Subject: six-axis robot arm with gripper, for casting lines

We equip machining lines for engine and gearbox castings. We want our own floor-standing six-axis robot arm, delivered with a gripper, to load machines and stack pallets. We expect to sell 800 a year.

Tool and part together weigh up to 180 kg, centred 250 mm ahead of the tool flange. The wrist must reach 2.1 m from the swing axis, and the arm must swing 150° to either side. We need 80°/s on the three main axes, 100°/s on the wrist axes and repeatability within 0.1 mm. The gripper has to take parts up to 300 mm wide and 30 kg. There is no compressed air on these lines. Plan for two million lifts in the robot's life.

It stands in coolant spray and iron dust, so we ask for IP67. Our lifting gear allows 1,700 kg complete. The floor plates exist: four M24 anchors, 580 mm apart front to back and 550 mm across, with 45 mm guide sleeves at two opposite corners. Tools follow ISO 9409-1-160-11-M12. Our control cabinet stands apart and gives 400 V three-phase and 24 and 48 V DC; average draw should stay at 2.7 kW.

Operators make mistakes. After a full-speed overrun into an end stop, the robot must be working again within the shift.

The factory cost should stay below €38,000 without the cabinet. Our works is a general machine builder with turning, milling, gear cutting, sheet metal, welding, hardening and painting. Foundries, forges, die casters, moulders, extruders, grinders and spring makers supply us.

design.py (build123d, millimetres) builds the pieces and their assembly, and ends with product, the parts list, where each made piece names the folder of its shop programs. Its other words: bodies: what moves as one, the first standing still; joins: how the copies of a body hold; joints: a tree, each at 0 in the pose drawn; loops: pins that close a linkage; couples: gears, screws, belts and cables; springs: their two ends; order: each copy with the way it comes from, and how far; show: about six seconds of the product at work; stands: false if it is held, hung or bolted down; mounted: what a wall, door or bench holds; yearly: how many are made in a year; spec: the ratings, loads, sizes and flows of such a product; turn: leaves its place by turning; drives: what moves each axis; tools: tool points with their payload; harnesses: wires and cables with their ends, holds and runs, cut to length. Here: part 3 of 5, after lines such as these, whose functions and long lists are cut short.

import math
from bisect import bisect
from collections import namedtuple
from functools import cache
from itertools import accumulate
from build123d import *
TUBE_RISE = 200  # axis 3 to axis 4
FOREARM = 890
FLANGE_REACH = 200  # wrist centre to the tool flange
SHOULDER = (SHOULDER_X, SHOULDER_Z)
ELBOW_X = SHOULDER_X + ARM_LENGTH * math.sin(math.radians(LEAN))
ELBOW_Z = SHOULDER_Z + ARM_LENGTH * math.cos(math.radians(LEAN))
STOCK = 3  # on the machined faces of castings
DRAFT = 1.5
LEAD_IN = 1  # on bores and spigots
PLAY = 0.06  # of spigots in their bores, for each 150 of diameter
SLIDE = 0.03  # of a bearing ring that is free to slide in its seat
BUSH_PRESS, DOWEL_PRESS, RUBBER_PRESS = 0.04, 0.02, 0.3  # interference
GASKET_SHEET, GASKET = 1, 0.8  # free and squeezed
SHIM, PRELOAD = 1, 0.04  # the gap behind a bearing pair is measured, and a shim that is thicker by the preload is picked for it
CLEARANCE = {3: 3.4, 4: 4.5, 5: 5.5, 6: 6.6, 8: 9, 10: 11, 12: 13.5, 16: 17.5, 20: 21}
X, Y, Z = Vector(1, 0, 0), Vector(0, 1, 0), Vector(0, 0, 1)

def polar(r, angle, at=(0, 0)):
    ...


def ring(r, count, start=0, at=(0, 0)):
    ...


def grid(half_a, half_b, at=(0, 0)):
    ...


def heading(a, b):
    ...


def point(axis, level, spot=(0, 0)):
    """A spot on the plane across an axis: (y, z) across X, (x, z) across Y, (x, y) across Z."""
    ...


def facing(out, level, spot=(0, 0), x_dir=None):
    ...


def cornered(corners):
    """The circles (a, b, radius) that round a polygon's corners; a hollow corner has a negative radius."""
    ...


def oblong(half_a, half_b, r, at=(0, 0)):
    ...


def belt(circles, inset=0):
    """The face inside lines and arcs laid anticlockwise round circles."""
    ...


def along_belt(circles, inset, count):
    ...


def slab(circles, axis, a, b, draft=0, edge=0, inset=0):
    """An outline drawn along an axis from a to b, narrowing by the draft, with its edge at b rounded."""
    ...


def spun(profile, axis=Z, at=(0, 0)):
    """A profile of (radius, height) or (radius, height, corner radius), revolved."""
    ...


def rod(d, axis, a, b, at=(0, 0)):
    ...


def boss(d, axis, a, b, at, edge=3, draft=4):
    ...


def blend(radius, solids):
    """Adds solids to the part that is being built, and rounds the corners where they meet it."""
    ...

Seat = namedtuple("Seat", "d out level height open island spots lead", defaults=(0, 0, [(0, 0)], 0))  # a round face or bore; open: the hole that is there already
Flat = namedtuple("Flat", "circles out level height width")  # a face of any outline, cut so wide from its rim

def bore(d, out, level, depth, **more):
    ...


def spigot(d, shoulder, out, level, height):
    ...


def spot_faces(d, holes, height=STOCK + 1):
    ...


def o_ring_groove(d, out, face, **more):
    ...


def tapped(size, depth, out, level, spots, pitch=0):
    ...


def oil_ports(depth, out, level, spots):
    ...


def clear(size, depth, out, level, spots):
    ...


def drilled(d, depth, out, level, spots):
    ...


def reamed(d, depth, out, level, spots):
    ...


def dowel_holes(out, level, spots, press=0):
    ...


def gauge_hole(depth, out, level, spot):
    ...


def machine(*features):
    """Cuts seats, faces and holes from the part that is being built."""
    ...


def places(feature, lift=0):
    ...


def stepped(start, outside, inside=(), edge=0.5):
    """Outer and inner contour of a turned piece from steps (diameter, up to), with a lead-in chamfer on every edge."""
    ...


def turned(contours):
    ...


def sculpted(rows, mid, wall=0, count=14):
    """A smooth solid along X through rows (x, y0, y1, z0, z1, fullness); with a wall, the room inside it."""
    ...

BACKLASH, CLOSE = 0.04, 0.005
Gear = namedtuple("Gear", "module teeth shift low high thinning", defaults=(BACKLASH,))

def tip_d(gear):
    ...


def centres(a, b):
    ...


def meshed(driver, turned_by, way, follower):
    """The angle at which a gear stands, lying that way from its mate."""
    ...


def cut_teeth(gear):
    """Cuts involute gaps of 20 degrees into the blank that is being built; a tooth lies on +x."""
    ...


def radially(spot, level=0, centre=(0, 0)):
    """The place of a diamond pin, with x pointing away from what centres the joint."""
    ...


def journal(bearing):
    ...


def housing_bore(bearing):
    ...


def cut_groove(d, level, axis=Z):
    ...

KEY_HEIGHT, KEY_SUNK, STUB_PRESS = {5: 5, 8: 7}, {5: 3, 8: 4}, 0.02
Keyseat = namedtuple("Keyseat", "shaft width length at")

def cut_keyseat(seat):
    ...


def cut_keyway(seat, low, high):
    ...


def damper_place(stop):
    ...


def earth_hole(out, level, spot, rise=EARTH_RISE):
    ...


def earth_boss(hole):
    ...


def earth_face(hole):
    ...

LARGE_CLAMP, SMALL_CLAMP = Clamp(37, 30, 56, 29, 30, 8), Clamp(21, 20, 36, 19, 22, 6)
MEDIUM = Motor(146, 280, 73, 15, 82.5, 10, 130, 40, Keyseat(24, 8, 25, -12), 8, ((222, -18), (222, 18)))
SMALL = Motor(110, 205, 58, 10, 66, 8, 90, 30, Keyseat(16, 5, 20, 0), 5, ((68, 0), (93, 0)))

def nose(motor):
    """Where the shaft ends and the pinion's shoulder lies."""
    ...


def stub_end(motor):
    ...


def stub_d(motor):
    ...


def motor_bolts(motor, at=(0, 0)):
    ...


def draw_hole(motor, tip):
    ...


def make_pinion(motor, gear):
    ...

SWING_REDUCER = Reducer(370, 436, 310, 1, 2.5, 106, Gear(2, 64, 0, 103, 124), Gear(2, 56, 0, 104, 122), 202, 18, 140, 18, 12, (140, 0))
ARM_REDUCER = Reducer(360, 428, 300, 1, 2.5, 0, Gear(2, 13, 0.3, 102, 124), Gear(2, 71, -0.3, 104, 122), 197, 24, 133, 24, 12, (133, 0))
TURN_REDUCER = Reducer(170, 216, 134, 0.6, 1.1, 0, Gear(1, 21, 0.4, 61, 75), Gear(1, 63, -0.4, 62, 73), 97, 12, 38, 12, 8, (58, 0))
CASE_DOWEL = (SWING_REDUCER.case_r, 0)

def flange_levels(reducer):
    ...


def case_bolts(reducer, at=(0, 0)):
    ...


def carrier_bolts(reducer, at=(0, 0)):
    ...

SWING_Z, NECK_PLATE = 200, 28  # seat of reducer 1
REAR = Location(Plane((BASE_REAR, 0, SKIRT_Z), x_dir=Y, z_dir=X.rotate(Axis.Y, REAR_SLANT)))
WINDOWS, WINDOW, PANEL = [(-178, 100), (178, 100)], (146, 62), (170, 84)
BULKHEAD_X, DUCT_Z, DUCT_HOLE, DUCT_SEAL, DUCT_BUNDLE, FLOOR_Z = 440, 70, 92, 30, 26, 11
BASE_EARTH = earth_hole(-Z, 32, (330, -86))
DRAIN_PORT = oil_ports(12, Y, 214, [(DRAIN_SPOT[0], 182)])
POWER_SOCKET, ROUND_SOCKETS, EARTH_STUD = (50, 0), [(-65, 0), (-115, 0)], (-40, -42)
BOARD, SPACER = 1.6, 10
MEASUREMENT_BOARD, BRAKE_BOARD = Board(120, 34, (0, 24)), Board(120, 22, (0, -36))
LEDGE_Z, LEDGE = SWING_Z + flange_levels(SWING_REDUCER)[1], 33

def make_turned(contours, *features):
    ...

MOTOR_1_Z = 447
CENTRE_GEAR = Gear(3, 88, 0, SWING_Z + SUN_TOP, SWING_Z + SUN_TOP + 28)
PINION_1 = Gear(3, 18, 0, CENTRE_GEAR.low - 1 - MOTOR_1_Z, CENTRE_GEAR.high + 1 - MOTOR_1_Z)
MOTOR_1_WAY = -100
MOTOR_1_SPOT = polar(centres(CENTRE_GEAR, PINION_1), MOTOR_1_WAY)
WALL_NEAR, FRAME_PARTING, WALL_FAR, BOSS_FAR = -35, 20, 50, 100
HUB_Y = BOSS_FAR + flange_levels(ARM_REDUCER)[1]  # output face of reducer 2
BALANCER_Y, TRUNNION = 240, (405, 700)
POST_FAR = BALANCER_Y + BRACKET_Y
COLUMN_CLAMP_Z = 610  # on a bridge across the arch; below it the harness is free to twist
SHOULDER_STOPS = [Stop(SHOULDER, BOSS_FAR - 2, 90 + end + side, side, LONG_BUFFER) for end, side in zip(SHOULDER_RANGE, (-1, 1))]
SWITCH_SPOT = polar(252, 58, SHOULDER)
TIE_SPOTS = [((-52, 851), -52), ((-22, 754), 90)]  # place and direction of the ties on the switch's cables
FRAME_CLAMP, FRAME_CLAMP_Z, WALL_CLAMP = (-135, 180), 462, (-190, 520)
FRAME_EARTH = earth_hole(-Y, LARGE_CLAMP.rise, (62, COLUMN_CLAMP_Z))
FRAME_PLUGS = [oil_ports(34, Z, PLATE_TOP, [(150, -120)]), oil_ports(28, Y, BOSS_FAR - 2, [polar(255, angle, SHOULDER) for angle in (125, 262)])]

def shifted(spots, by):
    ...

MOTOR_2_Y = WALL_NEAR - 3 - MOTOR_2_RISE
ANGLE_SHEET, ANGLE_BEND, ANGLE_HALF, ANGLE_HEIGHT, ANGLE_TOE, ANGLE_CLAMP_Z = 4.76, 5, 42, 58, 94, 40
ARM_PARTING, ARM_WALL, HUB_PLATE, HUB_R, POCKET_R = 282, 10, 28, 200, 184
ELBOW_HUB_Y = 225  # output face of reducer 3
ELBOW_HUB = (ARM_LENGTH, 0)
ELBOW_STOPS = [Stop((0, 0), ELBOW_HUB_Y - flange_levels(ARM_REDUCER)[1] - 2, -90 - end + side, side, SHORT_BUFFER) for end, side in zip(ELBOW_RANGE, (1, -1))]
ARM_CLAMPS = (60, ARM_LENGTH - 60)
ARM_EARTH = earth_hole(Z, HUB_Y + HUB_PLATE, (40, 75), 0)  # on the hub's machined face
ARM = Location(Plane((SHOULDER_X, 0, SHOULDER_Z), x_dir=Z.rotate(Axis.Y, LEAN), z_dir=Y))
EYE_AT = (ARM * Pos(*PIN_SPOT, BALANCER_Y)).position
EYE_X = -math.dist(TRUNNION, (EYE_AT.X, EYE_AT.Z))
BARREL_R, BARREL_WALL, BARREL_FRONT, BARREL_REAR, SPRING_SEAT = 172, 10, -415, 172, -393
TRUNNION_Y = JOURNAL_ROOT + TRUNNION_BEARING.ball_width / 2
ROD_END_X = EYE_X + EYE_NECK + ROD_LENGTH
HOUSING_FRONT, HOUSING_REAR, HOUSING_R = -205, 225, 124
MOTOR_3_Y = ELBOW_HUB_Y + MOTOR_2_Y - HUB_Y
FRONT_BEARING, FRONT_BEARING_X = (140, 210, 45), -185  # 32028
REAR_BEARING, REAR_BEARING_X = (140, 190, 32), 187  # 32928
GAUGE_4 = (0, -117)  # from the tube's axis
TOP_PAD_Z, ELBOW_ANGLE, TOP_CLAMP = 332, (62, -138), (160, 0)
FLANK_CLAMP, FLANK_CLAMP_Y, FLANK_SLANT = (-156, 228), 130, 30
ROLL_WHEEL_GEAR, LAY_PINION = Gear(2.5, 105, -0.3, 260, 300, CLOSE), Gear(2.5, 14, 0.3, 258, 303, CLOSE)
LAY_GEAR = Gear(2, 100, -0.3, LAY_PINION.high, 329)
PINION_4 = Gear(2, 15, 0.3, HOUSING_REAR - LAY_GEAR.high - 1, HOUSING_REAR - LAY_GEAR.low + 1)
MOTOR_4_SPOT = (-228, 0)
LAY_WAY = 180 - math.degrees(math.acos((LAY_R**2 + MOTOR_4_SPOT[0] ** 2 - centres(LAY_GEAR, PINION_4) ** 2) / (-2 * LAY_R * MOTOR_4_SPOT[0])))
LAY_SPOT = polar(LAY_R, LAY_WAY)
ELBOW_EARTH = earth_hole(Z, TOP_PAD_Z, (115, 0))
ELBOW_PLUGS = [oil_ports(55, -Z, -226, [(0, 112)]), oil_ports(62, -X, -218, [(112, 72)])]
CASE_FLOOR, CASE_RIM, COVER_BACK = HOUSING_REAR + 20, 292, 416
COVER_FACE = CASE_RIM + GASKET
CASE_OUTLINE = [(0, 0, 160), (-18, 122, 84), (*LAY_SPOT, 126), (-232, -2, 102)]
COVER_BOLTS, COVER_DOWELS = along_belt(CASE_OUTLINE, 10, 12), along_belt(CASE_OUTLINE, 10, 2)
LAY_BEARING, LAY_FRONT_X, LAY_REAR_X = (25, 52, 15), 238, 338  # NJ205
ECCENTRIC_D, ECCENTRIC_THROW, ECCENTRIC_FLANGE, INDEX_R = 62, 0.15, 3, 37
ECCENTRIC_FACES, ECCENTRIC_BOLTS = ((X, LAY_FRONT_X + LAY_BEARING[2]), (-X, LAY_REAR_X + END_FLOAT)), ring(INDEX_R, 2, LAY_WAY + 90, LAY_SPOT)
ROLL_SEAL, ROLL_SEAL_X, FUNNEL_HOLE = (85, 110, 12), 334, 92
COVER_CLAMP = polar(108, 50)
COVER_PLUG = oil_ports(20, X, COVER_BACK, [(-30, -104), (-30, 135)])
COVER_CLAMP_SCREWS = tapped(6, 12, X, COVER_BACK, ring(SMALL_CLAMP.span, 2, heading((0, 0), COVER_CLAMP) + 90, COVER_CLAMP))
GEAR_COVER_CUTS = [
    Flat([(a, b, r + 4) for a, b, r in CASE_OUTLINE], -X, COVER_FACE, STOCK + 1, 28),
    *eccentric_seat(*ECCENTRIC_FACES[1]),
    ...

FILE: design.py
@cache
def gear_cover_casting():
    face, inside = COVER_FACE - STOCK, COVER_BACK - 10
    with BuildPart() as p:
        add(slab(CASE_OUTLINE, X, face, COVER_BACK, 2, 30))
        add(slab(CASE_OUTLINE, X, face, inside, DRAFT, 14, inset=22), mode=Mode.SUBTRACT)
        add([boss(92, X, inside + 1, ECCENTRIC_FACES[1][1] - STOCK, LAY_SPOT, 0, DRAFT), boss(140, X, inside + 1, ROLL_SEAL_X - 1, (0, 0))])
        add([boss(20, X, inside + 1, inside - 11, spot) for spot in COVER_CLAMP_SCREWS.spots] + [boss(32, X, inside + 1, inside - 6, spot) for spot in COVER_PLUG.spots])
        add(boss(42, X, LAY_REAR_X - 4, inside - 2, LAY_SPOT, 8, DRAFT), mode=Mode.SUBTRACT)
        add(spun([(0, 320), (44, 320), (45, 354, 10), (60, COVER_BACK - 6, 8), (70, COVER_BACK + 1), (0, COVER_BACK + 1)], X), mode=Mode.SUBTRACT)  # the cables' funnel
    return p.part


def make_gear_cover():
    with BuildPart() as p:
        add(gear_cover_casting())
        machine(*GEAR_COVER_CUTS)
    return p.part


# Round pieces of axis 4 lie along z, at their x. The faces between tube, shaft, wheel, sleeve and fork are closed with flange sealant.
SHAFT_FRONT, SHAFT_REAR, SHAFT_BORE, SHAFT_BOLTS = FRONT_BEARING_X - 10, REAR_BEARING_X + REAR_BEARING[2] + 6, 101, ring(60, 12, 15)
SHAFT_DOWEL, REAR_SEAT = (60, 0), REAR_BEARING[0] + 0.01  # the rear cone is a light fit, so that the shim can push it home
SHAFT_HOLES = [tapped(10, 24, -Z, SHAFT_FRONT, SHAFT_BOLTS), tapped(10, 26, Z, SHAFT_REAR, SHAFT_BOLTS), dowel_holes(-Z, SHAFT_FRONT, [SHAFT_DOWEL], DOWEL_PRESS)]
SHAFT_SEATS = [(journal(FRONT_BEARING), FRONT_BEARING_X + FRONT_BEARING[2]), (REAR_SEAT, SHAFT_REAR)]  # each cone goes on from its own end
TUBE_SHAFT = stepped(SHAFT_FRONT, SHAFT_SEATS, [(SHAFT_BORE, SHAFT_REAR)], LEAD_IN)
WHEEL_WEB, WHEEL_BORE, LAY_SEAT, SHAFT_PILOT = 274, 90, 28 + STUB_PRESS, REAR_SEAT + SLIDE
ROLL_WHEEL = stepped(REAR_BEARING_X + REAR_BEARING[2] + SHIM, [(162, ROLL_WHEEL_GEAR.low), (tip_d(ROLL_WHEEL_GEAR), ROLL_WHEEL_GEAR.high)], [(SHAFT_PILOT, SHAFT_REAR), (WHEEL_BORE, WHEEL_WEB), (228, ROLL_WHEEL_GEAR.high)])
ROLL_WHEEL_HOLES = clear(10, WHEEL_WEB - SHAFT_REAR, Z, WHEEL_WEB, SHAFT_BOLTS)
ROLL_SLEEVE = stepped(WHEEL_WEB - 6, [(WHEEL_BORE - 0.04, WHEEL_WEB), (142, WHEEL_WEB + 9), (ROLL_SEAL[0], 345)], [(74, 345)], 1)
ROLL_SLEEVE_SCREWS = clear(10, 9, Z, WHEEL_WEB + 9, SHAFT_BOLTS)
LAY_KEY = Keyseat(28, 8, 18, 317)
LAYSHAFT = stepped(LAY_FRONT_X, [(journal(LAY_BEARING), LAY_FRONT_X + 15), (30, LAY_PINION.low), (tip_d(LAY_PINION), LAY_PINION.high), (LAY_SEAT, LAY_REAR_X), (journal(LAY_BEARING), LAY_REAR_X + 15)])
LAY_WHEEL = stepped(LAY_GEAR.low, [(tip_d(LAY_GEAR), LAY_GEAR.high), (40, LAY_REAR_X)], [(28, LAY_REAR_X)])


def make_tube_shaft():
    """The rear of the upper arm tube is a ground steel shaft, as the whole is too long for the lathe."""
    return make_turned(TUBE_SHAFT, *SHAFT_HOLES)


# The sleeve's flange lies on z = 0.
LAY_ECCENTRIC = stepped(0.5 - LAY_BEARING[2], [(ECCENTRIC_D - 0.01, 0), (2 * INDEX_R + 11, ECCENTRIC_FLANGE)], [(48, ECCENTRIC_FLANGE)])
INDEX_HOLES = clear(4, ECCENTRIC_FLANGE, Z, ECCENTRIC_FLANGE, ring(INDEX_R, 24))
ECCENTRIC_BORE = bore(housing_bore(LAY_BEARING), Z, -LAY_BEARING[2], LAY_BEARING[2] + ECCENTRIC_FLANGE, open=46, spots=[(ECCENTRIC_THROW, 0)])


def make_lay_eccentric():
    return make_turned(LAY_ECCENTRIC, ECCENTRIC_BORE, INDEX_HOLES)


def make_roll_pinion():
    return make_pinion(MEDIUM, PINION_4)


def make_roll_wheel():
    with BuildPart() as p:
        add(turned(ROLL_WHEEL))
        cut_teeth(ROLL_WHEEL_GEAR)
        machine(ROLL_WHEEL_HOLES)
    return p.part


def make_roll_sleeve():
    return make_turned(ROLL_SLEEVE, ROLL_SLEEVE_SCREWS)


def make_layshaft():
    with BuildPart() as p:
        add(turned(LAYSHAFT))
        cut_teeth(LAY_PINION)
        cut_keyseat(LAY_KEY)
    return p.part


def make_lay_wheel():
    with BuildPart() as p:
        add(turned(LAY_WHEEL))
        cut_teeth(LAY_GEAR)
        cut_keyway(LAY_KEY, LAY_GEAR.low, LAY_REAR_X)
    return p.part


WRIST_REAR, WRIST_PILOT, WRIST_BOLTS, WRIST_DOWEL = 460, 178, ring(107, 12, 15), (107, 0)
TUBE_FRONT, TUBE_FLANGE, TUBE_WEB = WRIST_REAR - FOREARM, 18, 25
TUBE_SCREWS = clear(10, TUBE_WEB, -Z, SHAFT_FRONT - TUBE_WEB, SHAFT_BOLTS)
WRIST_SCREWS = clear(10, TUBE_FLANGE, Z, TUBE_FRONT + TUBE_FLANGE, WRIST_BOLTS)
TUBE_CUTS = [
    Seat(200, -Z, TUBE_FRONT - 6, STOCK + 1, open=160),
    spigot(WRIST_PILOT, 250, -Z, TUBE_FRONT, 6),
    Seat(140, -Z, SHAFT_FRONT - TUBE_WEB, STOCK + 1, open=90),
    Seat(200, Z, FRONT_BEARING_X, STOCK + 1, open=90),
    spigot(180, 264, Z, HOUSING_FRONT - 3, 23),
    bore(journal(FRONT_BEARING) + PLAY, Z, SHAFT_FRONT, 10, open=90),
    TUBE_SCREWS,
    WRIST_SCREWS,
]
TUBE_EAR, WRIST_SCREW_SEAT = 22, Seat(240, Z, WRIST_SCREWS.level, 8, island=193)
TUBE_PINS = [dowel_holes(Z, SHAFT_FRONT, [SHAFT_DOWEL]), dowel_holes(-Z, TUBE_FRONT, [WRIST_DOWEL], DOWEL_PRESS), gauge_hole(TUBE_EAR + 2, Z, HOUSING_FRONT - 3, GAUGE_4)]


@cache
def tube_skin():
    front, back, neck, rear = TUBE_FRONT - STOCK, TUBE_FRONT + TUBE_FLANGE + STOCK, HOUSING_FRONT, FRONT_BEARING_X + STOCK
    with BuildPart() as p:
        add(spun([(0, front - 6), (92, front - 6), (92, front), (118, front), (118, back, 3), (94, back, 3), (96, -290, 200), (106, -236, 20), (106, neck), (93, neck), (93, rear), (0, rear)]))
        for side in (-1, 1):  # a flat rib along each side
            add(slab(oblong(17, 78, 12, (0, -322)), X, side * 85, side * 104, 8, 3))
            add(slab(oblong(16, TUBE_EAR / 2, 3, (GAUGE_4[1] + 5, neck - TUBE_EAR / 2)), X, 0, side * 11, 2, 2))  # and the ear for the gauge pin
    return p.part


def tube_room():
    web = SHAFT_FRONT - TUBE_WEB
    return spun([(0, TUBE_FRONT - 30), (82, TUBE_FRONT - 30), (85, -290), (90, web + 2, 10), (72, web + 2), (69, web - STOCK), (47, web - STOCK), (47, -160), (0, -160)])


def make_upper_arm_tube():
    with BuildPart() as p:
        add(tube_skin())
        add(tube_room(), mode=Mode.SUBTRACT)
        machine(*TUBE_CUTS, WRIST_SCREW_SEAT, *TUBE_PINS)
    return p.part


# ---------------------------------------------------------------- wrist, about its centre

FORK_GAP, GEAR_RIM, CABLE_RIM = 118, 178, -168
WRIST_ROWS = [(120, -116, 150, -146, 152, 4.5), (230, -116, 152, -148, 158, 4), (320, -116, 146, -148, 156, 3.4), (390, -114, 126, -132, 130, 2.6), (446, -111, 111, -111, 111, 2.05)]  # x, -z, -z, y, y
GEAR_CHEEK = [(0, 0, 186), (232, -325, -200), (290, -76, 52), (290, 76, 52), (232, 325, -200)]
CABLE_CHEEK = [(-84, 0, 88), (15, 0, 124), (288, -8, 110), (318, 46, 62), (15, 0, 124)]

THROAT_X, THROAT_SLANT = 142, 60
THROAT_TOP = polar(300, THROAT_SLANT, (THROAT_X, 0))
THROAT = cornered([(-300, -THROAT_TOP[1], 12), (THROAT_TOP[0], -THROAT_TOP[1], 12), (THROAT_X, 0, 60), (*THROAT_TOP, 12), (-300, THROAT_TOP[1], 12)])
BEND_DAMPER, BEND_DAMPER_AT = (28, 60, 5), 51  # on the throat's slopes; the tilting housing meets them 2 degrees past its range
BEND_GEAR, IDLER_GEAR, PINION_5 = Gear(2.5, 105, 0.3, 166, 198, CLOSE), Gear(2.5, 45, -0.3, 166, 198, CLOSE), Gear(2.5, 18, 0.3, 165, 199, CLOSE)  # 1150 MPa on the pinion's flanks at 960 N m
# The idler stands off the line of its two mates. Its pin is pushed toward that line until both meshes have 0.025 of play, and then screwed down.
IDLER_WAY = 12
IDLER_SPOT = polar(centres(BEND_GEAR, IDLER_GEAR), IDLER_WAY)
BEVEL_SPOT = (IDLER_SPOT[0] + math.sqrt(centres(IDLER_GEAR, PINION_5) ** 2 - IDLER_SPOT[1] ** 2), 0)
IDLER_SEAT, IDLER_BOLTS, BEVEL_BOSS = 156, ring(19, 5, 5), 152
BEVEL_HALF, BEVEL_SEAT, BEVEL_NECK, BEVEL_FLANGE, BEVEL_BOLTS, BEVEL_RATIO = 56, -138, 62, 11, grid(67, 67), 20
BEVEL_RING_Y, BEVEL_TIP = 140, 20 - BEVEL_HALF
BEVEL_MOUTH, BEVEL_LEAD, BEVEL_LEAD_ANGLE = FORK_GAP - 2, 4, 30  # the gearbox comes in from the motor's room, and this cone closes its O-ring
GEAR_BEARING, GEAR_BEARING_Y = (120, 165, 29), 134  # 32924
CABLE_BEARING, CABLE_BEARING_Y = (120, 150, 16), -129  # 71824, sealed
CABLE_SEAL, CABLE_SEAL_Y, CABLE_HOLE = (120, 140, 7), -121, 124
WRIST_CLAMP, TIE_BAR = (132, 0), (412, -86)
WRIST_EARTH = earth_hole(-Y, BEVEL_SEAT - STOCK, (150, -70))
GEAR_CHEEK_BOLTS, CABLE_CHEEK_BOLTS = along_belt(GEAR_CHEEK, 10, 12), along_belt(CABLE_CHEEK, 10, 10)
WRIST_BOSSES = [(x, -70) for x in (250, 300, 350)]
GAUGE_5 = (-118, 70)  # in the cable cheek's rim
HATCH_SPOT, HATCH_Y, HATCH_LAND, HATCH_SHEET = (395, 0), 152, 14, 4.76  # a hand reaches the plugs of motor 5 through it
HATCH = oblong(48, 68, 28, HATCH_SPOT)
HATCH_OPENING = [(a, b, r - HATCH_LAND) for a, b, r in HATCH]
HATCH_THREADS = tapped(5, 12, Y, HATCH_Y, shifted([*grid(41, 32), (0, -61), (0, 61)], HATCH_SPOT))
BEND_FILLER = oil_ports(30, Z, 134, [(290, 152)])
FORK_CUTS = [
    Flat([(a, b, r + 4) for a, b, r in GEAR_CHEEK], Y, GEAR_RIM, STOCK + 1, 26),
    bore(housing_bore(GEAR_BEARING), Y, GEAR_BEARING_Y, 28, open=140),
    bore(150, Y, FORK_GAP - 1, 17, open=140),
    Seat(84, Y, IDLER_SEAT, STOCK + 1, spots=[IDLER_SPOT]),
    Flat([(a, b, r + 2) for a, b, r in HATCH], Y, HATCH_Y, STOCK + 1, 22),
    bore(BEVEL_NECK, Y, 112, BEVEL_BOSS - 112, spots=[BEVEL_SPOT]),
    Flat([(a, b, r + 4) for a, b, r in CABLE_CHEEK], -Y, CABLE_RIM, STOCK + 1, 26),
    bore(housing_bore(CABLE_BEARING), -Y, CABLE_BEARING_Y, 17, open=120),
    bore(CABLE_SEAL[1], -Y, CABLE_SEAL_Y, CABLE_SEAL_Y - CABLE_BEARING_Y, open=120),
    Seat(CABLE_HOLE + 2 * STOCK, -Y, 2 - FORK_GAP, 6, open=120),
    Flat(oblong(78, 78, 9, BEVEL_SPOT), -Y, BEVEL_SEAT, STOCK + 1, 22),
    earth_face(WRIST_EARTH),
    Seat(250, X, WRIST_REAR, STOCK + 1, open=164),
    bore(WRIST_PILOT, X, WRIST_REAR - 7, 7, open=164),
    tapped(12, 24, Y, IDLER_SEAT, shifted(IDLER_BOLTS, IDLER_SPOT)),
    tapped(6, 14, Y, GEAR_RIM, GEAR_CHEEK_BOLTS),
    tapped(6, 14, -Y, CABLE_RIM, CABLE_CHEEK_BOLTS),
    tapped(8, 11, -Y, BEVEL_SEAT, shifted(BEVEL_BOLTS, BEVEL_SPOT)),
    tapped(6, 12, -Y, BEVEL_SEAT - STOCK, shifted([(0, -SMALL_CLAMP.span), (0, SMALL_CLAMP.span)], WRIST_CLAMP)),
    tapped(10, 20, X, WRIST_REAR, WRIST_BOLTS),
]
FORK_HOLES = [WRIST_EARTH, HATCH_THREADS, BEND_FILLER, tapped(10, 10, Z, 122, WRIST_BOSSES), dowel_holes(X, WRIST_REAR, [WRIST_DOWEL]), gauge_hole(2 - CABLE_RIM - FORK_GAP, -Y, CABLE_RIM, GAUGE_5)]


def wrist_body(wall=0):
    return Plane(origin=(0, 0, 0), x_dir=X, z_dir=Y) * sculpted(WRIST_ROWS, 0, wall, 9)


@cache
def fork_skin():
    with BuildPart() as p:
        add(wrist_body())
        add(slab(THROAT, Y, -200, 200), mode=Mode.SUBTRACT)
        add(slab(GEAR_CHEEK, Y, GEAR_RIM + STOCK, FORK_GAP, edge=10))
        add(slab(CABLE_CHEEK, Y, CABLE_RIM - STOCK, -FORK_GAP, edge=10))
        add(spun([(0, 424), (106, 424), (118, 436, 5), (118, WRIST_REAR + STOCK), (0, WRIST_REAR + STOCK)], X))
        blend(3, [boss(34, Z, 95, 122, at) for at in WRIST_BOSSES])
        add([slab(HATCH, Y, 70, HATCH_Y + STOCK), boss(30, Z, 116, BEND_FILLER.level, *BEND_FILLER.spots)])
    return p.part


@cache
def fork_rooms():
    """The gear room in the far cheek, and the motor's room with the cable way in the near cheek."""
    with BuildPart() as gears:
        add(slab(GEAR_CHEEK, Y, GEAR_RIM + 10, FORK_GAP + 12, 2, 6, inset=18))
        add([boss(196, Y, 120, 162, (0, 0)), boss(82, Y, 120, IDLER_SEAT + STOCK, IDLER_SPOT, 0, 2), boss(92, Y, 120, BEVEL_BOSS, BEVEL_SPOT)], mode=Mode.SUBTRACT)
        add(rod(145, Y, 100, 170))
    with BuildPart() as motor:
        add(wrist_body(10))
        add(slab(oblong(160, 200, 5, (268, 0)), Y, -FORK_GAP, BEVEL_MOUTH), mode=Mode.INTERSECT)
        add(slab(THROAT, Y, -200, 200, inset=-11), mode=Mode.SUBTRACT)
        add(rod(170, X, 400, WRIST_REAR + 30))
        add(slab(HATCH_OPENING, Y, 40, HATCH_Y + 20))
        x, y = TIE_BAR  # a bridge for the harness's tie
        add(slab(cornered([(x - 22, -130), (x - 10, -130), (x - 10, y - 6, 4), (x + 26, y - 6), (x + 26, y + 6, 4), (x - 22, y + 6, 14)]), Z, -7, 7), mode=Mode.SUBTRACT)
        add(slab(oblong(59, 59, 6, BEVEL_SPOT), Y, -150, -60))
        add(slab(oblong(40, 26, 14, (334, 0)), Y, -150, -60))
        add(slab(CABLE_CHEEK, Y, CABLE_RIM - 10, BEVEL_SEAT - STOCK, 2, 4, inset=18))
        add([boss(176, Y, BEVEL_SEAT, CABLE_BEARING_Y - 17, (0, 0)), earth_boss(WRIST_EARTH)], mode=Mode.SUBTRACT)
        add(rod(CABLE_HOLE, Y, -150, -100))
    return [gears.part, motor.part]


def make_wrist_fork():
    with BuildPart() as p:
        add(fork_skin())
        add(fork_rooms(), mode=Mode.SUBTRACT)
        machine(*FORK_CUTS, *FORK_HOLES)
        flare = (BEVEL_LEAD + 2) * math.tan(math.radians(BEVEL_LEAD_ANGLE))
        add(boss(BEVEL_NECK + 2 * flare, Y, BEVEL_MOUTH - 2, BEVEL_MOUTH + BEVEL_LEAD + 1, BEVEL_SPOT, 0, BEVEL_LEAD_ANGLE), mode=Mode.SUBTRACT)
    return p.part


CHEEK_LIP = 13
BEND_COVER_SCREWS = clear(6, CHEEK_LIP, Y, GEAR_RIM + GASKET + CHEEK_LIP, GEAR_CHEEK_BOLTS)
CABLE_COVER_SCREWS = clear(6, CHEEK_LIP, -Y, CABLE_RIM - GASKET - CHEEK_LIP, CABLE_CHEEK_BOLTS)
BEND_PLUG = oil_ports(19, Y, 214, [(270, -80)])


def cheek_cover_cuts(outline, screws):
    face = screws.level - CHEEK_LIP * screws.out.Y
    return [Flat([(a, b, r + 4) for a, b, r in outline], -screws.out, face, STOCK + 1, 28), Seat(12, screws.out, screws.level, 24, spots=screws.spots), screws]


BEND_COVER_CUTS = [*cheek_cover_cuts(GEAR_CHEEK, BEND_COVER_SCREWS), BEND_PLUG]
CABLE_COVER_CUTS = cheek_cover_cuts(CABLE_CHEEK, CABLE_COVER_SCREWS)


@cache
def bend_cover_casting():
    face = GEAR_RIM + GASKET - STOCK
    with BuildPart() as p:
        add(slab(GEAR_CHEEK, Y, face, BEND_PLUG.level, 2, 16))
        add(slab(GEAR_CHEEK, Y, face, BEND_PLUG.level - 8, 2, 6, inset=19), mode=Mode.SUBTRACT)
        add([boss(32, Y, BEND_PLUG.level - 7, BEND_PLUG.level - 15, spot) for spot in BEND_PLUG.spots])
    return p.part


def make_bend_cover():
    with BuildPart() as p:
        add(bend_cover_casting())
        machine(*BEND_COVER_CUTS)
    return p.part


@cache
def cable_cover_casting():
    face = CABLE_RIM - GASKET + STOCK
    with BuildPart() as p:
        add(slab(CABLE_CHEEK, Y, face, -196, 2, 14))
        blend(4, boss(212, Y, -194, -206, (0, 0), 6, 25))
        add([slab(CABLE_CHEEK, Y, face, -189, 2, 5, inset=19), boss(190, Y, -186, -199, (0, 0), 4, 25)], mode=Mode.SUBTRACT)
    return p.part


def make_cable_cover():
    with BuildPart() as p:
        add(cable_cover_casting())
        machine(*CABLE_COVER_CUTS)
    return p.part


def make_pad(length, width, thickness):
    with BuildPart() as p:
        extrude(belt(oblong(length / 2, width / 2, 5)), amount=thickness)
    return p.part


def make_bend_damper():
    return make_pad(*BEND_DAMPER)


def make_gasket(outline, holes, d, opening=None):
    with BuildPart() as p:
        extrude(belt(outline), amount=GASKET_SHEET)
        extrude(belt(opening) if opening else belt(outline, 18), amount=GASKET_SHEET, mode=Mode.SUBTRACT)
        with Locations(*holes):
            Hole(d / 2)
    return p.part


def make_gear_case_gasket():
    return make_gasket(CASE_OUTLINE, COVER_BOLTS + COVER_DOWELS, 9)


def make_bend_gasket():
    return make_gasket(GEAR_CHEEK, GEAR_CHEEK_BOLTS, 7)


def make_cable_gasket():
    return make_gasket(CABLE_CHEEK, CABLE_CHEEK_BOLTS, 7)


def make_hatch_gasket():
    return make_gasket(HATCH, HATCH_THREADS.spots, 6, HATCH_OPENING)


def make_wrist_hatch():
    with BuildPart() as p:
        extrude(belt(HATCH), amount=HATCH_SHEET)
        with Locations(*HATCH_THREADS.spots):
            Hole(CLEARANCE[5] / 2)
    return p.part


# Round pieces of axis 5 lie along z, at their distance from the wrist's middle.
TILT_SEAT, BEND_WEB, AXLE_WEB = 110, 180, 130
BEND_BOLTS, BEND_DOWEL, AXLE_BOLTS = ring(44, 10), (0, 48), ring(47, 8, 22.5)
BEND_WHEEL = stepped(TILT_SEAT, [(journal(GEAR_BEARING), GEAR_BEARING_Y + GEAR_BEARING[2]), (140, BEND_GEAR.low), (tip_d(BEND_GEAR), BEND_GEAR.high)], [(60, BEND_WEB), (230, BEND_GEAR.high)])
BEND_WHEEL_SCREWS = clear(10, BEND_WEB - TILT_SEAT, Z, BEND_WEB, BEND_BOLTS)
BEND_WHEEL_DOWEL = dowel_holes(-Z, TILT_SEAT, [BEND_DOWEL])
CABLE_AXLE = stepped(TILT_SEAT, [(journal(CABLE_BEARING), CABLE_BEARING[2] - CABLE_BEARING_Y + SHIM), (134, 150.5)], [(74, AXLE_WEB), (110, 150.5)], 1)
CABLE_AXLE_SCREWS = clear(8, AXLE_WEB - TILT_SEAT, Z, AXLE_WEB, AXLE_BOLTS)
IDLER_BEARING, IDLER_WASHER = (65, 90, 35), (65, 100, 8)  # NKI 65/35, WS 81213
IDLER_LOW, IDLER_JOURNAL = IDLER_SEAT + IDLER_WASHER[2], IDLER_BEARING[0] - 0.01
IDLER_HEAD = IDLER_LOW + IDLER_BEARING[2] + 0.4
IDLER = stepped(IDLER_GEAR.low, [(tip_d(IDLER_GEAR), IDLER_GEAR.high)], [(housing_bore(IDLER_BEARING), IDLER_GEAR.high)])
IDLER_PIN = stepped(IDLER_SEAT, [(IDLER_JOURNAL, IDLER_HEAD), (88, IDLER_HEAD + 4)])
IDLER_SCREWS = clear(12, 34, Z, IDLER_SEAT + 34, [(a, -b) for a, b in IDLER_BOLTS])
IDLER_PIN_CUTS = [Seat(20, Z, IDLER_SCREWS.level, 14, spots=IDLER_SCREWS.spots), IDLER_SCREWS]
BEND_KEY = Keyseat(28, 8, 40, 124)
BEND_PINION = stepped(96, [(BEND_KEY.shaft + STUB_PRESS, PINION_5.low), (tip_d(PINION_5), PINION_5.high)])


def make_bend_wheel():
    with BuildPart() as p:
        add(turned(BEND_WHEEL))
        cut_teeth(BEND_GEAR)
        machine(BEND_WHEEL_SCREWS, BEND_WHEEL_DOWEL)
    return p.part


def make_cable_axle():
    return make_turned(CABLE_AXLE, CABLE_AXLE_SCREWS)


def make_idler():
    with BuildPart() as p:
        add(turned(IDLER))
        cut_teeth(IDLER_GEAR)
    return p.part


def make_idler_pin():
    return make_turned(IDLER_PIN, *IDLER_PIN_CUTS)


def make_bend_pinion():
    with BuildPart() as p:
        add(turned(BEND_PINION))
        cut_teeth(PINION_5)
        cut_keyseat(BEND_KEY)
    return p.part


def make_bevel_case():
    """The hypoid gearbox: output along y, motor on +x."""
    with BuildPart() as p:
        add(slab(oblong(BEVEL_HALF, BEVEL_HALF, 4), Y, BEVEL_SEAT, 60))
        add(slab(oblong(76, 76, 9), Y, BEVEL_SEAT, BEVEL_SEAT - BEVEL_FLANGE))
        neck = (BEVEL_NECK - PLAY) / 2
        add(spun([(0, 60), (neck, 60), (neck, 149), (neck - 1, 150), (0, 150)], Y))
        cut_groove(BEVEL_NECK, BEVEL_RING_Y, Y)
        add([rod(104, Y, -44, 44), rod(46.08, Y, -80, 150), rod(96, Y, BEVEL_SEAT - BEVEL_FLANGE, -90), rod(36, X, 0, 60), rod(SMALL.spigot, X, BEVEL_HALF - 10, 60)], mode=Mode.SUBTRACT)
        add([rod(8, X, BEVEL_HALF - 16, BEVEL_HALF, spot) for spot in motor_bolts(SMALL)], mode=Mode.SUBTRACT)
        machine(clear(8, BEVEL_FLANGE, -Y, BEVEL_SEAT - BEVEL_FLANGE, BEVEL_BOLTS))
    return p.part


def make_bevel_wheel():
    """Crown wheel on its hollow shaft, teeth left plain."""
    with BuildPart() as p:
        add(spun([(0, -79.8), (23, -79.8), (23, -46), (12, -40), (12, 18), (20, 18), (20, 7.6), (40, 11.6), (40, 18), (45, 18), (45, 30), (23, 36), (23, 150), (14, 150), (14, 96), (0, 96)]))
        cut_keyway(BEND_KEY, 100, 150)
    return p.part


def make_bevel_pinion():
    """Lies in the motor's frame, teeth left plain."""
    r = stub_d(SMALL) / 2
    with BuildPart() as p:
        add(spun([(0, BEVEL_TIP), (7, BEVEL_TIP), (11, nose(SMALL)), (r, nose(SMALL)), (r, stub_end(SMALL)), (0, stub_end(SMALL))]))
        cut_keyseat(SMALL.key)
        machine(draw_hole(SMALL, BEVEL_TIP))
    return p.part


# ---------------------------------------------------------------- tilting housing and axis 6, about the wrist centre

TOOL_FLANGE_THICK = 22
TURN_X = TOOL_FLANGE_THICK - FLANGE_REACH  # output face of reducer 6
TILT_FRONT, MOTOR_6_X = TURN_X + flange_levels(TURN_REDUCER)[1], -80
PINION_6 = TURN_REDUCER.sun._replace(low=TURN_X + TURN_REDUCER.sun.low - MOTOR_6_X, high=TURN_X + TURN_REDUCER.sun.high - MOTOR_6_X)
POST_SPOT, GROMMET_SPOT, GROMMET_D, TOOL_CABLE_D = polar(121, -45), (-50, -52), 22, 7.5
TILT_REAR, TILT_ROOM, TILT_COVER_BOLTS = 70, oblong(74, 74, 40), ring(85, 4)
TILT_PLUGS = [oil_ports(38, out, 94 * out.Z, [(-111, 48)]) for out in (Z, -Z)]
AXLE_GROOVES = [o_ring_groove(108, out, out.Y * TILT_SEAT) for out in (Y, -Y)]
TILT_CUTS = [
    *AXLE_GROOVES,
    Seat(240, X, TILT_REAR, STOCK + 2, open=140),
    tapped(5, 10, X, TILT_REAR, TILT_COVER_BOLTS),
    *[cut for f in TILT_PLUGS for cut in (Seat(26, f.out, f.level, 15, spots=f.spots, lead=0.5), f)],
    Seat(280, -X, TILT_FRONT, STOCK + 1, open=160),
    bore(TURN_REDUCER.body, -X, TILT_FRONT + 15, 15, open=160),
    Flat(oblong(57, 57, 9), X, MOTOR_6_X, STOCK + 1, 36),
    bore(SMALL.spigot, X, MOTOR_6_X - 10, 10, open=46),
    *[cut for out in (Y, -Y) for cut in (Seat(156, out, out.Y * (TILT_SEAT + 4), STOCK + 1), bore(journal(GEAR_BEARING) + PLAY, out, out.Y * TILT_SEAT, 4))],
    tapped(8, 18, -X, TILT_FRONT, case_bolts(TURN_REDUCER) + [POST_SPOT]),
    tapped(8, 12, X, MOTOR_6_X, motor_bolts(SMALL)),
    tapped(10, 23, Y, TILT_SEAT, BEND_BOLTS),
    tapped(8, 18, -Y, -TILT_SEAT, AXLE_BOLTS),
]
TILT_R = 113
TILT_HOLES = [
    drilled(GROMMET_D, 50, -Z, -95, [GROMMET_SPOT]),  # for the gripper's cable
    dowel_holes(Y, TILT_SEAT, [(BEND_DOWEL[0], -BEND_DOWEL[1])], DOWEL_PRESS),
    gauge_hole(12, -Y, -TILT_R, GAUGE_5),
    gauge_hole(8, Z, TILT_R, (-122, 0)),  # the gauge of axis 6 bridges from here to the tool flange's rim
]


@cache
def tilt_skin():
    front, side = TILT_FRONT - STOCK, TILT_SEAT + 4 + STOCK
    with BuildPart() as p:
        add(spun([(0, front), (TILT_R, front), (TILT_R, -100, 8), (104, -84, 8), (104, 30, 40), (96, TILT_REAR + STOCK), (0, TILT_REAR + STOCK)], X))
        add([boss(156, Y, 0, way * side, (0, 0), 0, 3) for way in (-1, 1)])
        add(slab([(*POST_SPOT, 11), (*polar(90, -45), 22)], X, front, -104, edge=4))
        add(boss(26, Y, -60, -TILT_R, GAUGE_5, 2, 2))
    return p.part


@cache
def tilt_room():
    with BuildPart() as p:
        add(slab(TILT_ROOM, X, 100, MOTOR_6_X - 2, edge=4))
        add(slab(oblong(56, 56, 9), X, MOTOR_6_X - 5, MOTOR_6_X + STOCK), mode=Mode.SUBTRACT)
        add(spun([(0, -160), (82, -160), (82, -101, 4), (25, -101), (25, 0), (0, 0)], X))
        add(rod(74, Y, -140, 0))
    return p.part


def make_tilt_housing():
    with BuildPart() as p:
        add(tilt_skin())
        add(tilt_room(), mode=Mode.SUBTRACT)
        machine(*TILT_CUTS, *TILT_HOLES)
    return p.part


# The cup over motor 6 lies with its flange on z = 0
TILT_COVER_R, TILT_COVER_LIP, TILT_COVER_SEAT, TILT_COVER_TOP = 95, 8, 6.5, 63
TILT_COVER_SCREWS = clear(5, TILT_COVER_SEAT, Z, TILT_COVER_SEAT, TILT_COVER_BOLTS)
TILT_COVER_SPOTS = spot_faces(11, TILT_COVER_SCREWS)
TILT_COVER_FACE = Seat(210, -Z, 0, STOCK + 1, open=126)


def tilt_cover_casting():
    lip, top = TILT_COVER_LIP, TILT_COVER_TOP
    return spun([(67, -STOCK), (TILT_COVER_R + 0.5, -STOCK), (TILT_COVER_R, lip, 2), (72.5, lip, 4), (71, top, 13), (0, top), (0, top - 6), (65, top - 6, 7)])


def make_tilt_cover():
    with BuildPart() as p:
        add(tilt_cover_casting())
        machine(TILT_COVER_FACE, TILT_COVER_SPOTS, TILT_COVER_SCREWS)
    return p.part


def make_tilt_gasket():
    return make_gasket(oblong(TILT_COVER_R, TILT_COVER_R, TILT_COVER_R - 1), TILT_COVER_BOLTS, 6, TILT_ROOM)


# Round pieces of axis 6 lie along z, at their distance ahead of the wrist centre.
TOOL_DOWEL, *TOOL_BOLTS = ring(80, 12, 90)  # ISO 9409-1-160-11-M12, with a dowel hole of 12 and a recess of 100 H7
TOOL_DOWEL_D = 12
TOOL_FLANGE = stepped(-TURN_X - 4, [(200, FLANGE_REACH)], [(TURN_REDUCER.carrier, -TURN_X), (40, FLANGE_REACH - 14), (100, FLANGE_REACH)], 1)
TOOL_FLANGE_SCREWS = clear(8, 8, Z, FLANGE_REACH - 14, carrier_bolts(TURN_REDUCER))
TOOL_FLANGE_CUTS = [TOOL_FLANGE_SCREWS, tapped(12, 30, Z, FLANGE_REACH, TOOL_BOLTS), reamed(TOOL_DOWEL_D - DOWEL_PRESS, 14, Z, FLANGE_REACH, [TOOL_DOWEL])]
TOOL_FLANGE_PINS = [dowel_holes(-Z, -TURN_X, [TURN_REDUCER.dowel], DOWEL_PRESS), gauge_hole(8, -Y, -100, (0, FLANGE_REACH - 13))]
RING_FRONT = FLANGE_REACH + 28
TORQUE_POST = stepped(-TILT_FRONT, [(18, FLANGE_REACH + 4)], [(9, FLANGE_REACH + 4)])
RING_EAR, RING_SOCKET = polar(121, 45), polar(124, 135)


def make_turn_pinion():
    return make_pinion(SMALL, PINION_6)


def make_tool_flange():
    return make_turned(TOOL_FLANGE, *TOOL_FLANGE_CUTS, *TOOL_FLANGE_PINS)


def make_torque_post():
    return make_turned(TORQUE_POST)


def make_slip_ring_rotor():
    with BuildPart() as p:
        add(turned(stepped(FLANGE_REACH - 5, [(100 - PLAY, FLANGE_REACH), (184, RING_FRONT)], [(0, FLANGE_REACH + 4), (100, RING_FRONT)])))
        machine(clear(12, 28, Z, RING_FRONT, TOOL_BOLTS), drilled(TOOL_DOWEL_D, 30, Z, RING_FRONT, [TOOL_DOWEL]))
    return p.part


def make_slip_ring_stator():
    low = FLANGE_REACH + 4
    with BuildPart() as p:
        add(turned(stepped(low - 3, [(220, RING_FRONT - 1)], [(184.1, RING_FRONT - 1)], 2)))
        add(slab([(*RING_EAR, 10), (*polar(105, 45), 12)], Z, low, low + 14))
        add(slab([(*RING_SOCKET, 10), (*polar(105, 135), 12)], Z, low, low + 20))
        machine(clear(8, 14, Z, low + 14, [RING_EAR]))
    return p.part


# ---------------------------------------------------------------- gripper: x forward from the wrist centre, fingers opening along y, pins along z

BODY_HALF, SIDE_SHEET, LINK_SHEET, FINGER_HALF = 44, 9.53, 12.7, 30
ADAPTER_FACE, BRIDGE_FACE, PALM_X = RING_FRONT + 28, 300, 472
INNER_PIVOT, OUTER_PIVOT, LINK, OPEN_ANGLE, SHUT_ANGLE = (383, 86), (333, 156), 190, 35, -19
LEVER, LINK_PIN = 50, 16
ROLLER_D, ROLLER_WIDTH, ROLLER_STUD, ROLLER_SHANK = 22, 12, (10, 1, 23), 11  # KR22: thread, pitch and length of its stud, and the plain 10 h7 part of that
HALF_SWING = (OPEN_ANGLE - SHUT_ANGLE) / 2
STROKE = 2 * LEVER * math.tan(math.radians(HALF_SWING))
CROSSHEAD_X = INNER_PIVOT[0] + STROKE / 2
KNUCKLE = polar(LINK, OPEN_ANGLE, INNER_PIVOT)
HEEL = (OUTER_PIVOT[0] - INNER_PIVOT[0], OUTER_PIVOT[1] - INNER_PIVOT[1])


def both(spots):
    return [(a, side * b) for side in (1, -1) for a, b in spots]


SIDE_OUTLINE = cornered([(ADAPTER_FACE + 1, -100, 6), (322, -196, 26), (PALM_X, -122, 12), (PALM_X, 122, 12), (322, 196, 26), (ADAPTER_FACE + 1, 100, 6)])
BRIDGE_BOLTS, PALM_BOLTS = both([(282, 98)]), both([(PALM_X - 10, 14)])
SIDE_BORES = reamed(LINK_PIN, 12, Z, SIDE_SHEET, both([INNER_PIVOT, OUTER_PIVOT]))
SIDE_HOLES = [clear(10, SIDE_SHEET, Z, SIDE_SHEET, BRIDGE_BOLTS), clear(6, SIDE_SHEET, Z, SIDE_SHEET, PALM_BOLTS)]


def make_side_plate():
    with BuildPart() as p:
        extrude(belt(SIDE_OUTLINE), amount=SIDE_SHEET)
        machine(SIDE_BORES, *SIDE_HOLES)
    return p.part


# The adapter and the bridge lie along z like the tool flange.
ADAPTER = stepped(RING_FRONT - 5, [(100 - PLAY, RING_FRONT), (204, ADAPTER_FACE)], [(80, ADAPTER_FACE)], 1)
ADAPTER_SCREWS = clear(12, 14, Z, ADAPTER_FACE - 14, TOOL_BOLTS[::2])
BRIDGE_SCREWS = clear(10, 32, Z, BRIDGE_FACE - 12, grid(20, 58))
BRIDGE_DOWELS = [(0, -56), (0, 56)]
ACTUATOR_D, ACTUATOR_BOLTS = 76, grid(33, 33)
ADAPTER_CUTS = [Seat(20, Z, ADAPTER_SCREWS.level, 15, spots=ADAPTER_SCREWS.spots), ADAPTER_SCREWS, tapped(10, 32, Z, ADAPTER_FACE, BRIDGE_SCREWS.spots), reamed(TOOL_DOWEL_D, 30, Z, ADAPTER_FACE, [TOOL_DOWEL]), dowel_holes(Z, ADAPTER_FACE, BRIDGE_DOWELS, DOWEL_PRESS)]
BRIDGE_OUTLINE = oblong(BODY_HALF, 112, 4)
BRIDGE_CUTS = [
    bore(ACTUATOR_D, Z, ADAPTER_FACE - 1, 45),
    Seat(18, Z, BRIDGE_SCREWS.level, 13, spots=BRIDGE_SCREWS.spots),
    BRIDGE_SCREWS,
    tapped(6, 15, Z, BRIDGE_FACE, ACTUATOR_BOLTS),
    dowel_holes(-Z, ADAPTER_FACE, BRIDGE_DOWELS),
    *[tapped(10, 20, out, out.X * BODY_HALF, [(b, a) for a, b in BRIDGE_BOLTS]) for out in (X, -X)],
]


def make_gripper_adapter():
    return make_turned(ADAPTER, *ADAPTER_CUTS)


def make_gripper_bridge():
    with BuildPart() as p:
        add(slab(BRIDGE_OUTLINE, Z, ADAPTER_FACE, BRIDGE_FACE))
        machine(*BRIDGE_CUTS)
    return p.part


PALM_BACK, SCREW_D = PALM_X - 20, 16
PALM_OUTLINE = cornered([(side * a, side * b, r) for side in (1, -1) for a, b, r in ((28, -120, 4), (28, -24, 9), (BODY_HALF, -24, 2), (BODY_HALF, 24, 2), (28, 24, 9), (28, 120, 4))])
PALM_CUTS = [reamed(14, 22, Z, PALM_X, [(0, 0)]), *[tapped(6, 14, out, out.X * BODY_HALF, [(b, a) for a, b in PALM_BOLTS]) for out in (X, -X)]]


def make_palm():
    with BuildPart() as p:
        add(slab(PALM_OUTLINE, Z, PALM_BACK, PALM_X))
        machine(*PALM_CUTS)
    return p.part


CROSSHEAD_OUTLINE, CROSSHEAD_HALF, NUT_BOLTS = oblong(FINGER_HALF, 48, 4), 11, ring(19, 4, 45)
ROLLER_THREADS = [tapped(ROLLER_STUD[0], ROLLER_STUD[2] + 2, out, out.X * FINGER_HALF, [(side * (INNER_PIVOT[1] - LEVER), 0) for side in (1, -1)], ROLLER_STUD[1]) for out in (X, -X)]
ROLLER_SEATS = [reamed(ROLLER_STUD[0], ROLLER_SHANK + 1, f.out, f.level, f.spots) for f in ROLLER_THREADS]  # 10 H7
NUT_FLANGE, NUT_SCREWS = 10, clear(5, 2 * CROSSHEAD_HALF, Z, CROSSHEAD_HALF, NUT_BOLTS)
CROSSHEAD_CUTS = [bore(28 + PLAY, Z, -CROSSHEAD_HALF - 1, 23), NUT_SCREWS, *ROLLER_SEATS, *ROLLER_THREADS]


def make_crosshead():
    with BuildPart() as p:
        add(slab(CROSSHEAD_OUTLINE, Z, -CROSSHEAD_HALF, CROSSHEAD_HALF))
        machine(*CROSSHEAD_CUTS)
    return p.part


def make_cam_follower():
    """Its needle roller is drawn fast on the stud"""
    with BuildPart() as p:
        add(turned(stepped(-ROLLER_STUD[2], [(ROLLER_STUD[0], -ROLLER_SHANK), (ROLLER_STUD[0] - 0.01, 0), (17.5, 0.6), (ROLLER_D, ROLLER_WIDTH + 0.6), (17.5, ROLLER_WIDTH + 1.2)], edge=0.3)))
        with BuildSketch(Plane.XY.offset(ROLLER_WIDTH + 1.2)):
            RegularPolygon(2.5, 6, major_radius=False)
        extrude(amount=-5, mode=Mode.SUBTRACT)
    return p.part


ACTUATOR_BACK, ACTUATOR_NOSE = RING_FRONT + 6, CROSSHEAD_X - STROKE - CROSSHEAD_HALF - NUT_FLANGE - 0.5


def make_actuator_case():
    with BuildPart() as p:
        add(turned(stepped(ACTUATOR_BACK, [(ACTUATOR_D - 0.1, BRIDGE_FACE), (56, 328), (34, ACTUATOR_NOSE)], [(0, 310), (SCREW_D + 0.06, ACTUATOR_NOSE)])))
        add(slab(oblong(39, 39, 6), Z, BRIDGE_FACE, BRIDGE_FACE + 8))
        machine(clear(6, 8, Z, BRIDGE_FACE + 8, ACTUATOR_BOLTS))
    return p.part


def make_ball_screw():
    return make_turned(stepped(310.2, [(SCREW_D, PALM_BACK - 0.3), (9.96, PALM_X - 4)]))


def make_ball_nut():
    return make_turned(stepped(-CROSSHEAD_HALF - NUT_FLANGE, [(48, -CROSSHEAD_HALF), (28, 21)], [(SCREW_D + 0.06, 21)]), drilled(5, NUT_FLANGE + 1, Z, -CROSSHEAD_HALF, NUT_BOLTS))


LINK_BORES = reamed(20, 15, Z, LINK_SHEET, [(0, 0), (LINK, 0)])
LINK_BUSH = (LINK_PIN + 0.04, LINK_BORES.d + BUSH_PRESS, 12)
LEVER_WAY = -90 - (OPEN_ANGLE + SHUT_ANGLE) / 2
LEVER_SLOT = [(*polar(r, LEVER_WAY), ROLLER_D / 2 + 0.04) for r in (LEVER - 1, LEVER + 7)]


def make_outer_link():
    with BuildPart() as p:
        extrude(belt([(0, 0, 17), (LINK, 0, 17)]), amount=LINK_SHEET)
        machine(LINK_BORES)
    return p.part


def make_inner_link():
    with BuildPart() as p:
        extrude(belt([(0, 0, 21), (*polar(LEVER + 6, LEVER_WAY), 21), (33, -36, -15), (LINK, 0, 17)]), amount=LINK_SHEET)
        extrude(belt(LEVER_SLOT), amount=LINK_SHEET, mode=Mode.SUBTRACT)
        machine(LINK_BORES)
    return p.part


FINGER_LENGTH, FINGER_FACE, PAD = 200, -19, (150, 56, 5)
FINGER_OUTLINE = [(0, 0, -FINGER_FACE), (FINGER_LENGTH - 6, FINGER_FACE + 6, 6), (HEEL[0] + 70, 110, -62), (*HEEL, 18)]
FINGER_BORES = reamed(LINK_PIN, 2 * FINGER_HALF + 2, Z, FINGER_HALF, [(0, 0), HEEL])


def make_finger():
    with BuildPart() as p:
        add(slab(FINGER_OUTLINE, Z, -FINGER_HALF, FINGER_HALF))
        machine(FINGER_BORES)
    return p.part


def make_finger_pad():
    return make_pad(*PAD)


# Each pin has a head, and a washer and screw at its other end.
BODY_GRIP, FINGER_GRIP = BODY_HALF + SIDE_SHEET, FINGER_HALF + LINK_SHEET + 0.9


def pin_shape(grip):
    return stepped(-grip, [(LINK_PIN - 0.02, grip), (24, grip + 4)])


def pin_thread(grip):
    return tapped(8, 18, -Z, -grip, [(0, 0)])


def make_body_pin():
    return make_turned(pin_shape(BODY_GRIP), pin_thread(BODY_GRIP))


def make_finger_pin():
    return make_turned(pin_shape(FINGER_GRIP), pin_thread(FINGER_GRIP))


LINK_Z = FINGER_HALF + 0.6
LINK_SPACER = stepped(0.2 - LINK_Z, [(26, LINK_Z - 0.2)], [(LINK_PIN + 0.1, LINK_Z - 0.2)])


def make_link_spacer():
    return make_turned(LINK_SPACER)


# ---------------------------------------------------------------- places


def sun_turn(reducer):
    return meshed(reducer.planet, 0, 180, reducer.sun)


def lift(z):
    return Pos(0, 0, z)


FLOOR, FLIP = Location(), Rot(180, 0, 0)
SOCKET_PANEL, BOARD_PANEL = (REAR * Pos(*at) for at in WINDOWS)
MEASUREMENT_PLACE, BRAKE_PLACE = BOARD_PANEL * Pos(*MEASUREMENT_BOARD.at, -SPACER) * FLIP, BOARD_PANEL * Pos(*BRAKE_BOARD.at, -SPACER - BOARD)
ELBOW = Pos(ELBOW_X, 0, ELBOW_Z)
UPPER_ARM = ELBOW * lift(TUBE_RISE)
ROLL = UPPER_ARM * facing(X, 0)
WRIST = UPPER_ARM * Pos(-FOREARM, 0, 0)
GEAR_SIDE, CABLE_SIDE, TOOL = WRIST * facing(Y, 0), WRIST * facing(-Y, 0), WRIST * facing(-X, 0)
SWING_UNIT, SHOULDER_UNIT, ELBOW_UNIT, TURN_UNIT = lift(SWING_Z), ARM * facing(-Z, HUB_Y), ARM * facing(-Z, ELBOW_HUB_Y, ELBOW_HUB), WRIST * facing(X, TURN_X)
ARM_UNITS = (SHOULDER_UNIT, ELBOW_UNIT)
MOTOR_FLANGE = facing(-Y, WALL_NEAR - 3, SHOULDER)
LARGE_MOTORS = (facing(Z, MOTOR_1_Z, MOTOR_1_SPOT, -X), facing(-Y, MOTOR_2_Y, SHOULDER, -Z))
MEDIUM_MOTORS = (ELBOW * facing(-Y, MOTOR_3_Y, x_dir=-Z), UPPER_ARM * facing(-X, HOUSING_REAR, MOTOR_4_SPOT, -Y))
WRIST_MOTORS = (WRIST * facing(X, BEVEL_SPOT[0] + BEVEL_HALF, x_dir=Y), WRIST * facing(X, MOTOR_6_X, x_dir=-Y))
CENTRE_TURN = Rot(0, 0, sun_turn(SWING_REDUCER))
LAY_TURN, IDLER_TURN = meshed(ROLL_WHEEL_GEAR, 0, LAY_WAY, LAY_PINION), meshed(BEND_GEAR, 0, -IDLER_WAY, IDLER_GEAR)
LAY = ROLL * Pos(*LAY_SPOT) * Rot(0, 0, LAY_TURN)
ECCENTRICS = [UPPER_ARM * facing(out, face, LAY_SPOT, point(X, 0, polar(1, LAY_WAY + 90))) for out, face in ECCENTRIC_FACES]
IDLER_POST = WRIST * facing(Y, 0, IDLER_SPOT)
IDLER_PLACE = IDLER_POST * Rot(0, 0, IDLER_TURN)
BEVEL_OUTPUT = GEAR_SIDE * Pos(*BEVEL_SPOT) * Rot(0, 0, meshed(IDLER_GEAR, IDLER_TURN, -heading(IDLER_SPOT, BEVEL_SPOT), PINION_5))

ROTORS = (
    Pos(*MOTOR_1_SPOT, MOTOR_1_Z) * Rot(0, 0, meshed(CENTRE_GEAR, sun_turn(SWING_REDUCER), MOTOR_1_WAY, PINION_1)),
    *[unit * lift(HUB_Y - MOTOR_2_Y) * Rot(0, 0, sun_turn(ARM_REDUCER)) for unit in ARM_UNITS],
    ROLL * Pos(*MOTOR_4_SPOT, HOUSING_REAR) * Rot(0, 0, meshed(LAY_GEAR, LAY_TURN, heading(LAY_SPOT, MOTOR_4_SPOT), PINION_4)) * FLIP,
    WRIST_MOTORS[0],
    TURN_UNIT * lift(MOTOR_6_X - TURN_X) * Rot(0, 0, sun_turn(TURN_REDUCER)),
)
BALANCER = Pos(TRUNNION[0], BALANCER_Y, TRUNNION[1]) * Rot(0, -heading((EYE_AT.X, EYE_AT.Z), TRUNNION), 0)
GUIDE, LID, PISTON = BALANCER * facing(-X, BARREL_FRONT - 6), BALANCER * facing(X, BARREL_REAR), BALANCER * facing(X, ROD_END_X)
EYE = BALANCER * facing(Y, 0, (EYE_X, 0))
BRACKETS = (facing(-Y, WALL_NEAR, TRUNNION), facing(Y, POST_FAR, TRUNNION))
TRUNNIONS = [BALANCER * facing(out, out.Y * TRUNNION_Y) for out in (-Y, Y)]
DAMPERS = [link * damper_place(stop) for link, stops in ((FLOOR, SHOULDER_STOPS), (ELBOW, ELBOW_STOPS)) for stop in stops]
CLOCKING_DOWELS = [
    *[unit * radially(reducer.dowel) for unit, reducer in ((SWING_UNIT, SWING_REDUCER), (SHOULDER_UNIT, ARM_REDUCER), (ELBOW_UNIT, ARM_REDUCER), (TURN_UNIT, TURN_REDUCER))],
    ROLL * radially(SHAFT_DOWEL, SHAFT_FRONT) * FLIP,
    ROLL * radially(WRIST_DOWEL, TUBE_FRONT) * FLIP,
    GEAR_SIDE * radially(BEND_DOWEL, TILT_SEAT),
    radially(CASE_DOWEL, LEDGE_Z) * FLIP,
    ROLL * radially(COVER_DOWELS[1], CASE_RIM, COVER_DOWELS[0]),
    TOOL * radially(BRIDGE_DOWELS[1], ADAPTER_FACE, BRIDGE_DOWELS[0]),
]
SWITCH = facing(Y, BOSS_FAR - 2, SWITCH_SPOT, X - Z)
TIE_MOUNTS = [facing(Y, WALL_FAR, spot, point(Y, 0, polar(1, way))) for spot, way in TIE_SPOTS]
OIL_PLUGS = [*places(DRAIN_PORT), *places(FRAME_PLUGS[0]), *places(FRAME_PLUGS[1]), *[place * at for place, holes in ((ELBOW, ELBOW_PLUGS), (UPPER_ARM, [COVER_PLUG]), (WRIST, [BEND_PLUG, BEND_FILLER, *TILT_PLUGS])) for f in holes for at in places(f)]]
CABLE_ANGLE = ELBOW * Pos(*ELBOW_ANGLE, TOP_PAD_Z)
LARGE_CLAMPS = (
    facing(-Y, LARGE_CLAMP.rise, (0, COLUMN_CLAMP_Z), Z),
    facing(Z, FRAME_CLAMP_Z, FRAME_CLAMP, Y),
    ARM * Pos(ARM_CLAMPS[0], 0, HUB_Y + HUB_PLATE),
    CABLE_ANGLE * facing(-Y, LARGE_CLAMP.rise, (0, ANGLE_CLAMP_Z), -Z),
    ELBOW * facing(Y, FLANK_CLAMP_Y, FLANK_CLAMP, Z.rotate(Axis.Y, FLANK_SLANT)),
)
MEDIUM_CLAMPS = (ARM * Pos(ARM_CLAMPS[1], 0, ELBOW_HUB_Y + HUB_PLATE),)
CHEEK_CLAMPS = (WRIST * facing(-Y, BEVEL_SEAT - STOCK, WRIST_CLAMP, -X),)
SMALL_CLAMPS = (
    ELBOW * facing(Z, TOP_PAD_Z, TOP_CLAMP, Y),
    UPPER_ARM * facing(X, COVER_BACK, COVER_CLAMP, -point(X, 0, COVER_CLAMP)),
    facing(-Y, WALL_NEAR, WALL_CLAMP, -X),
)
EARTHS = (  # each wire leaves toward its place's -y
    SOCKET_PANEL * Pos(*EARTH_STUD) * FLIP,
    *[link * places(hole)[0] * Rot(0, 0, turn) for link, hole, turn in ((FLOOR, BASE_EARTH, 0), (FLOOR, FRAME_EARTH, 180), (ARM, ARM_EARTH, 90), (ELBOW, ELBOW_EARTH, 180), (WRIST, WRIST_EARTH, -90))],
)
GROMMET, DUCT_GROMMET, FUNNEL_GROMMET = WRIST * Pos(*GROMMET_SPOT, -92), facing(X, BULKHEAD_X - DUCT_SEAL / 2, (0, DUCT_Z)), ROLL * lift(ROLL_SEAL_X + 13)
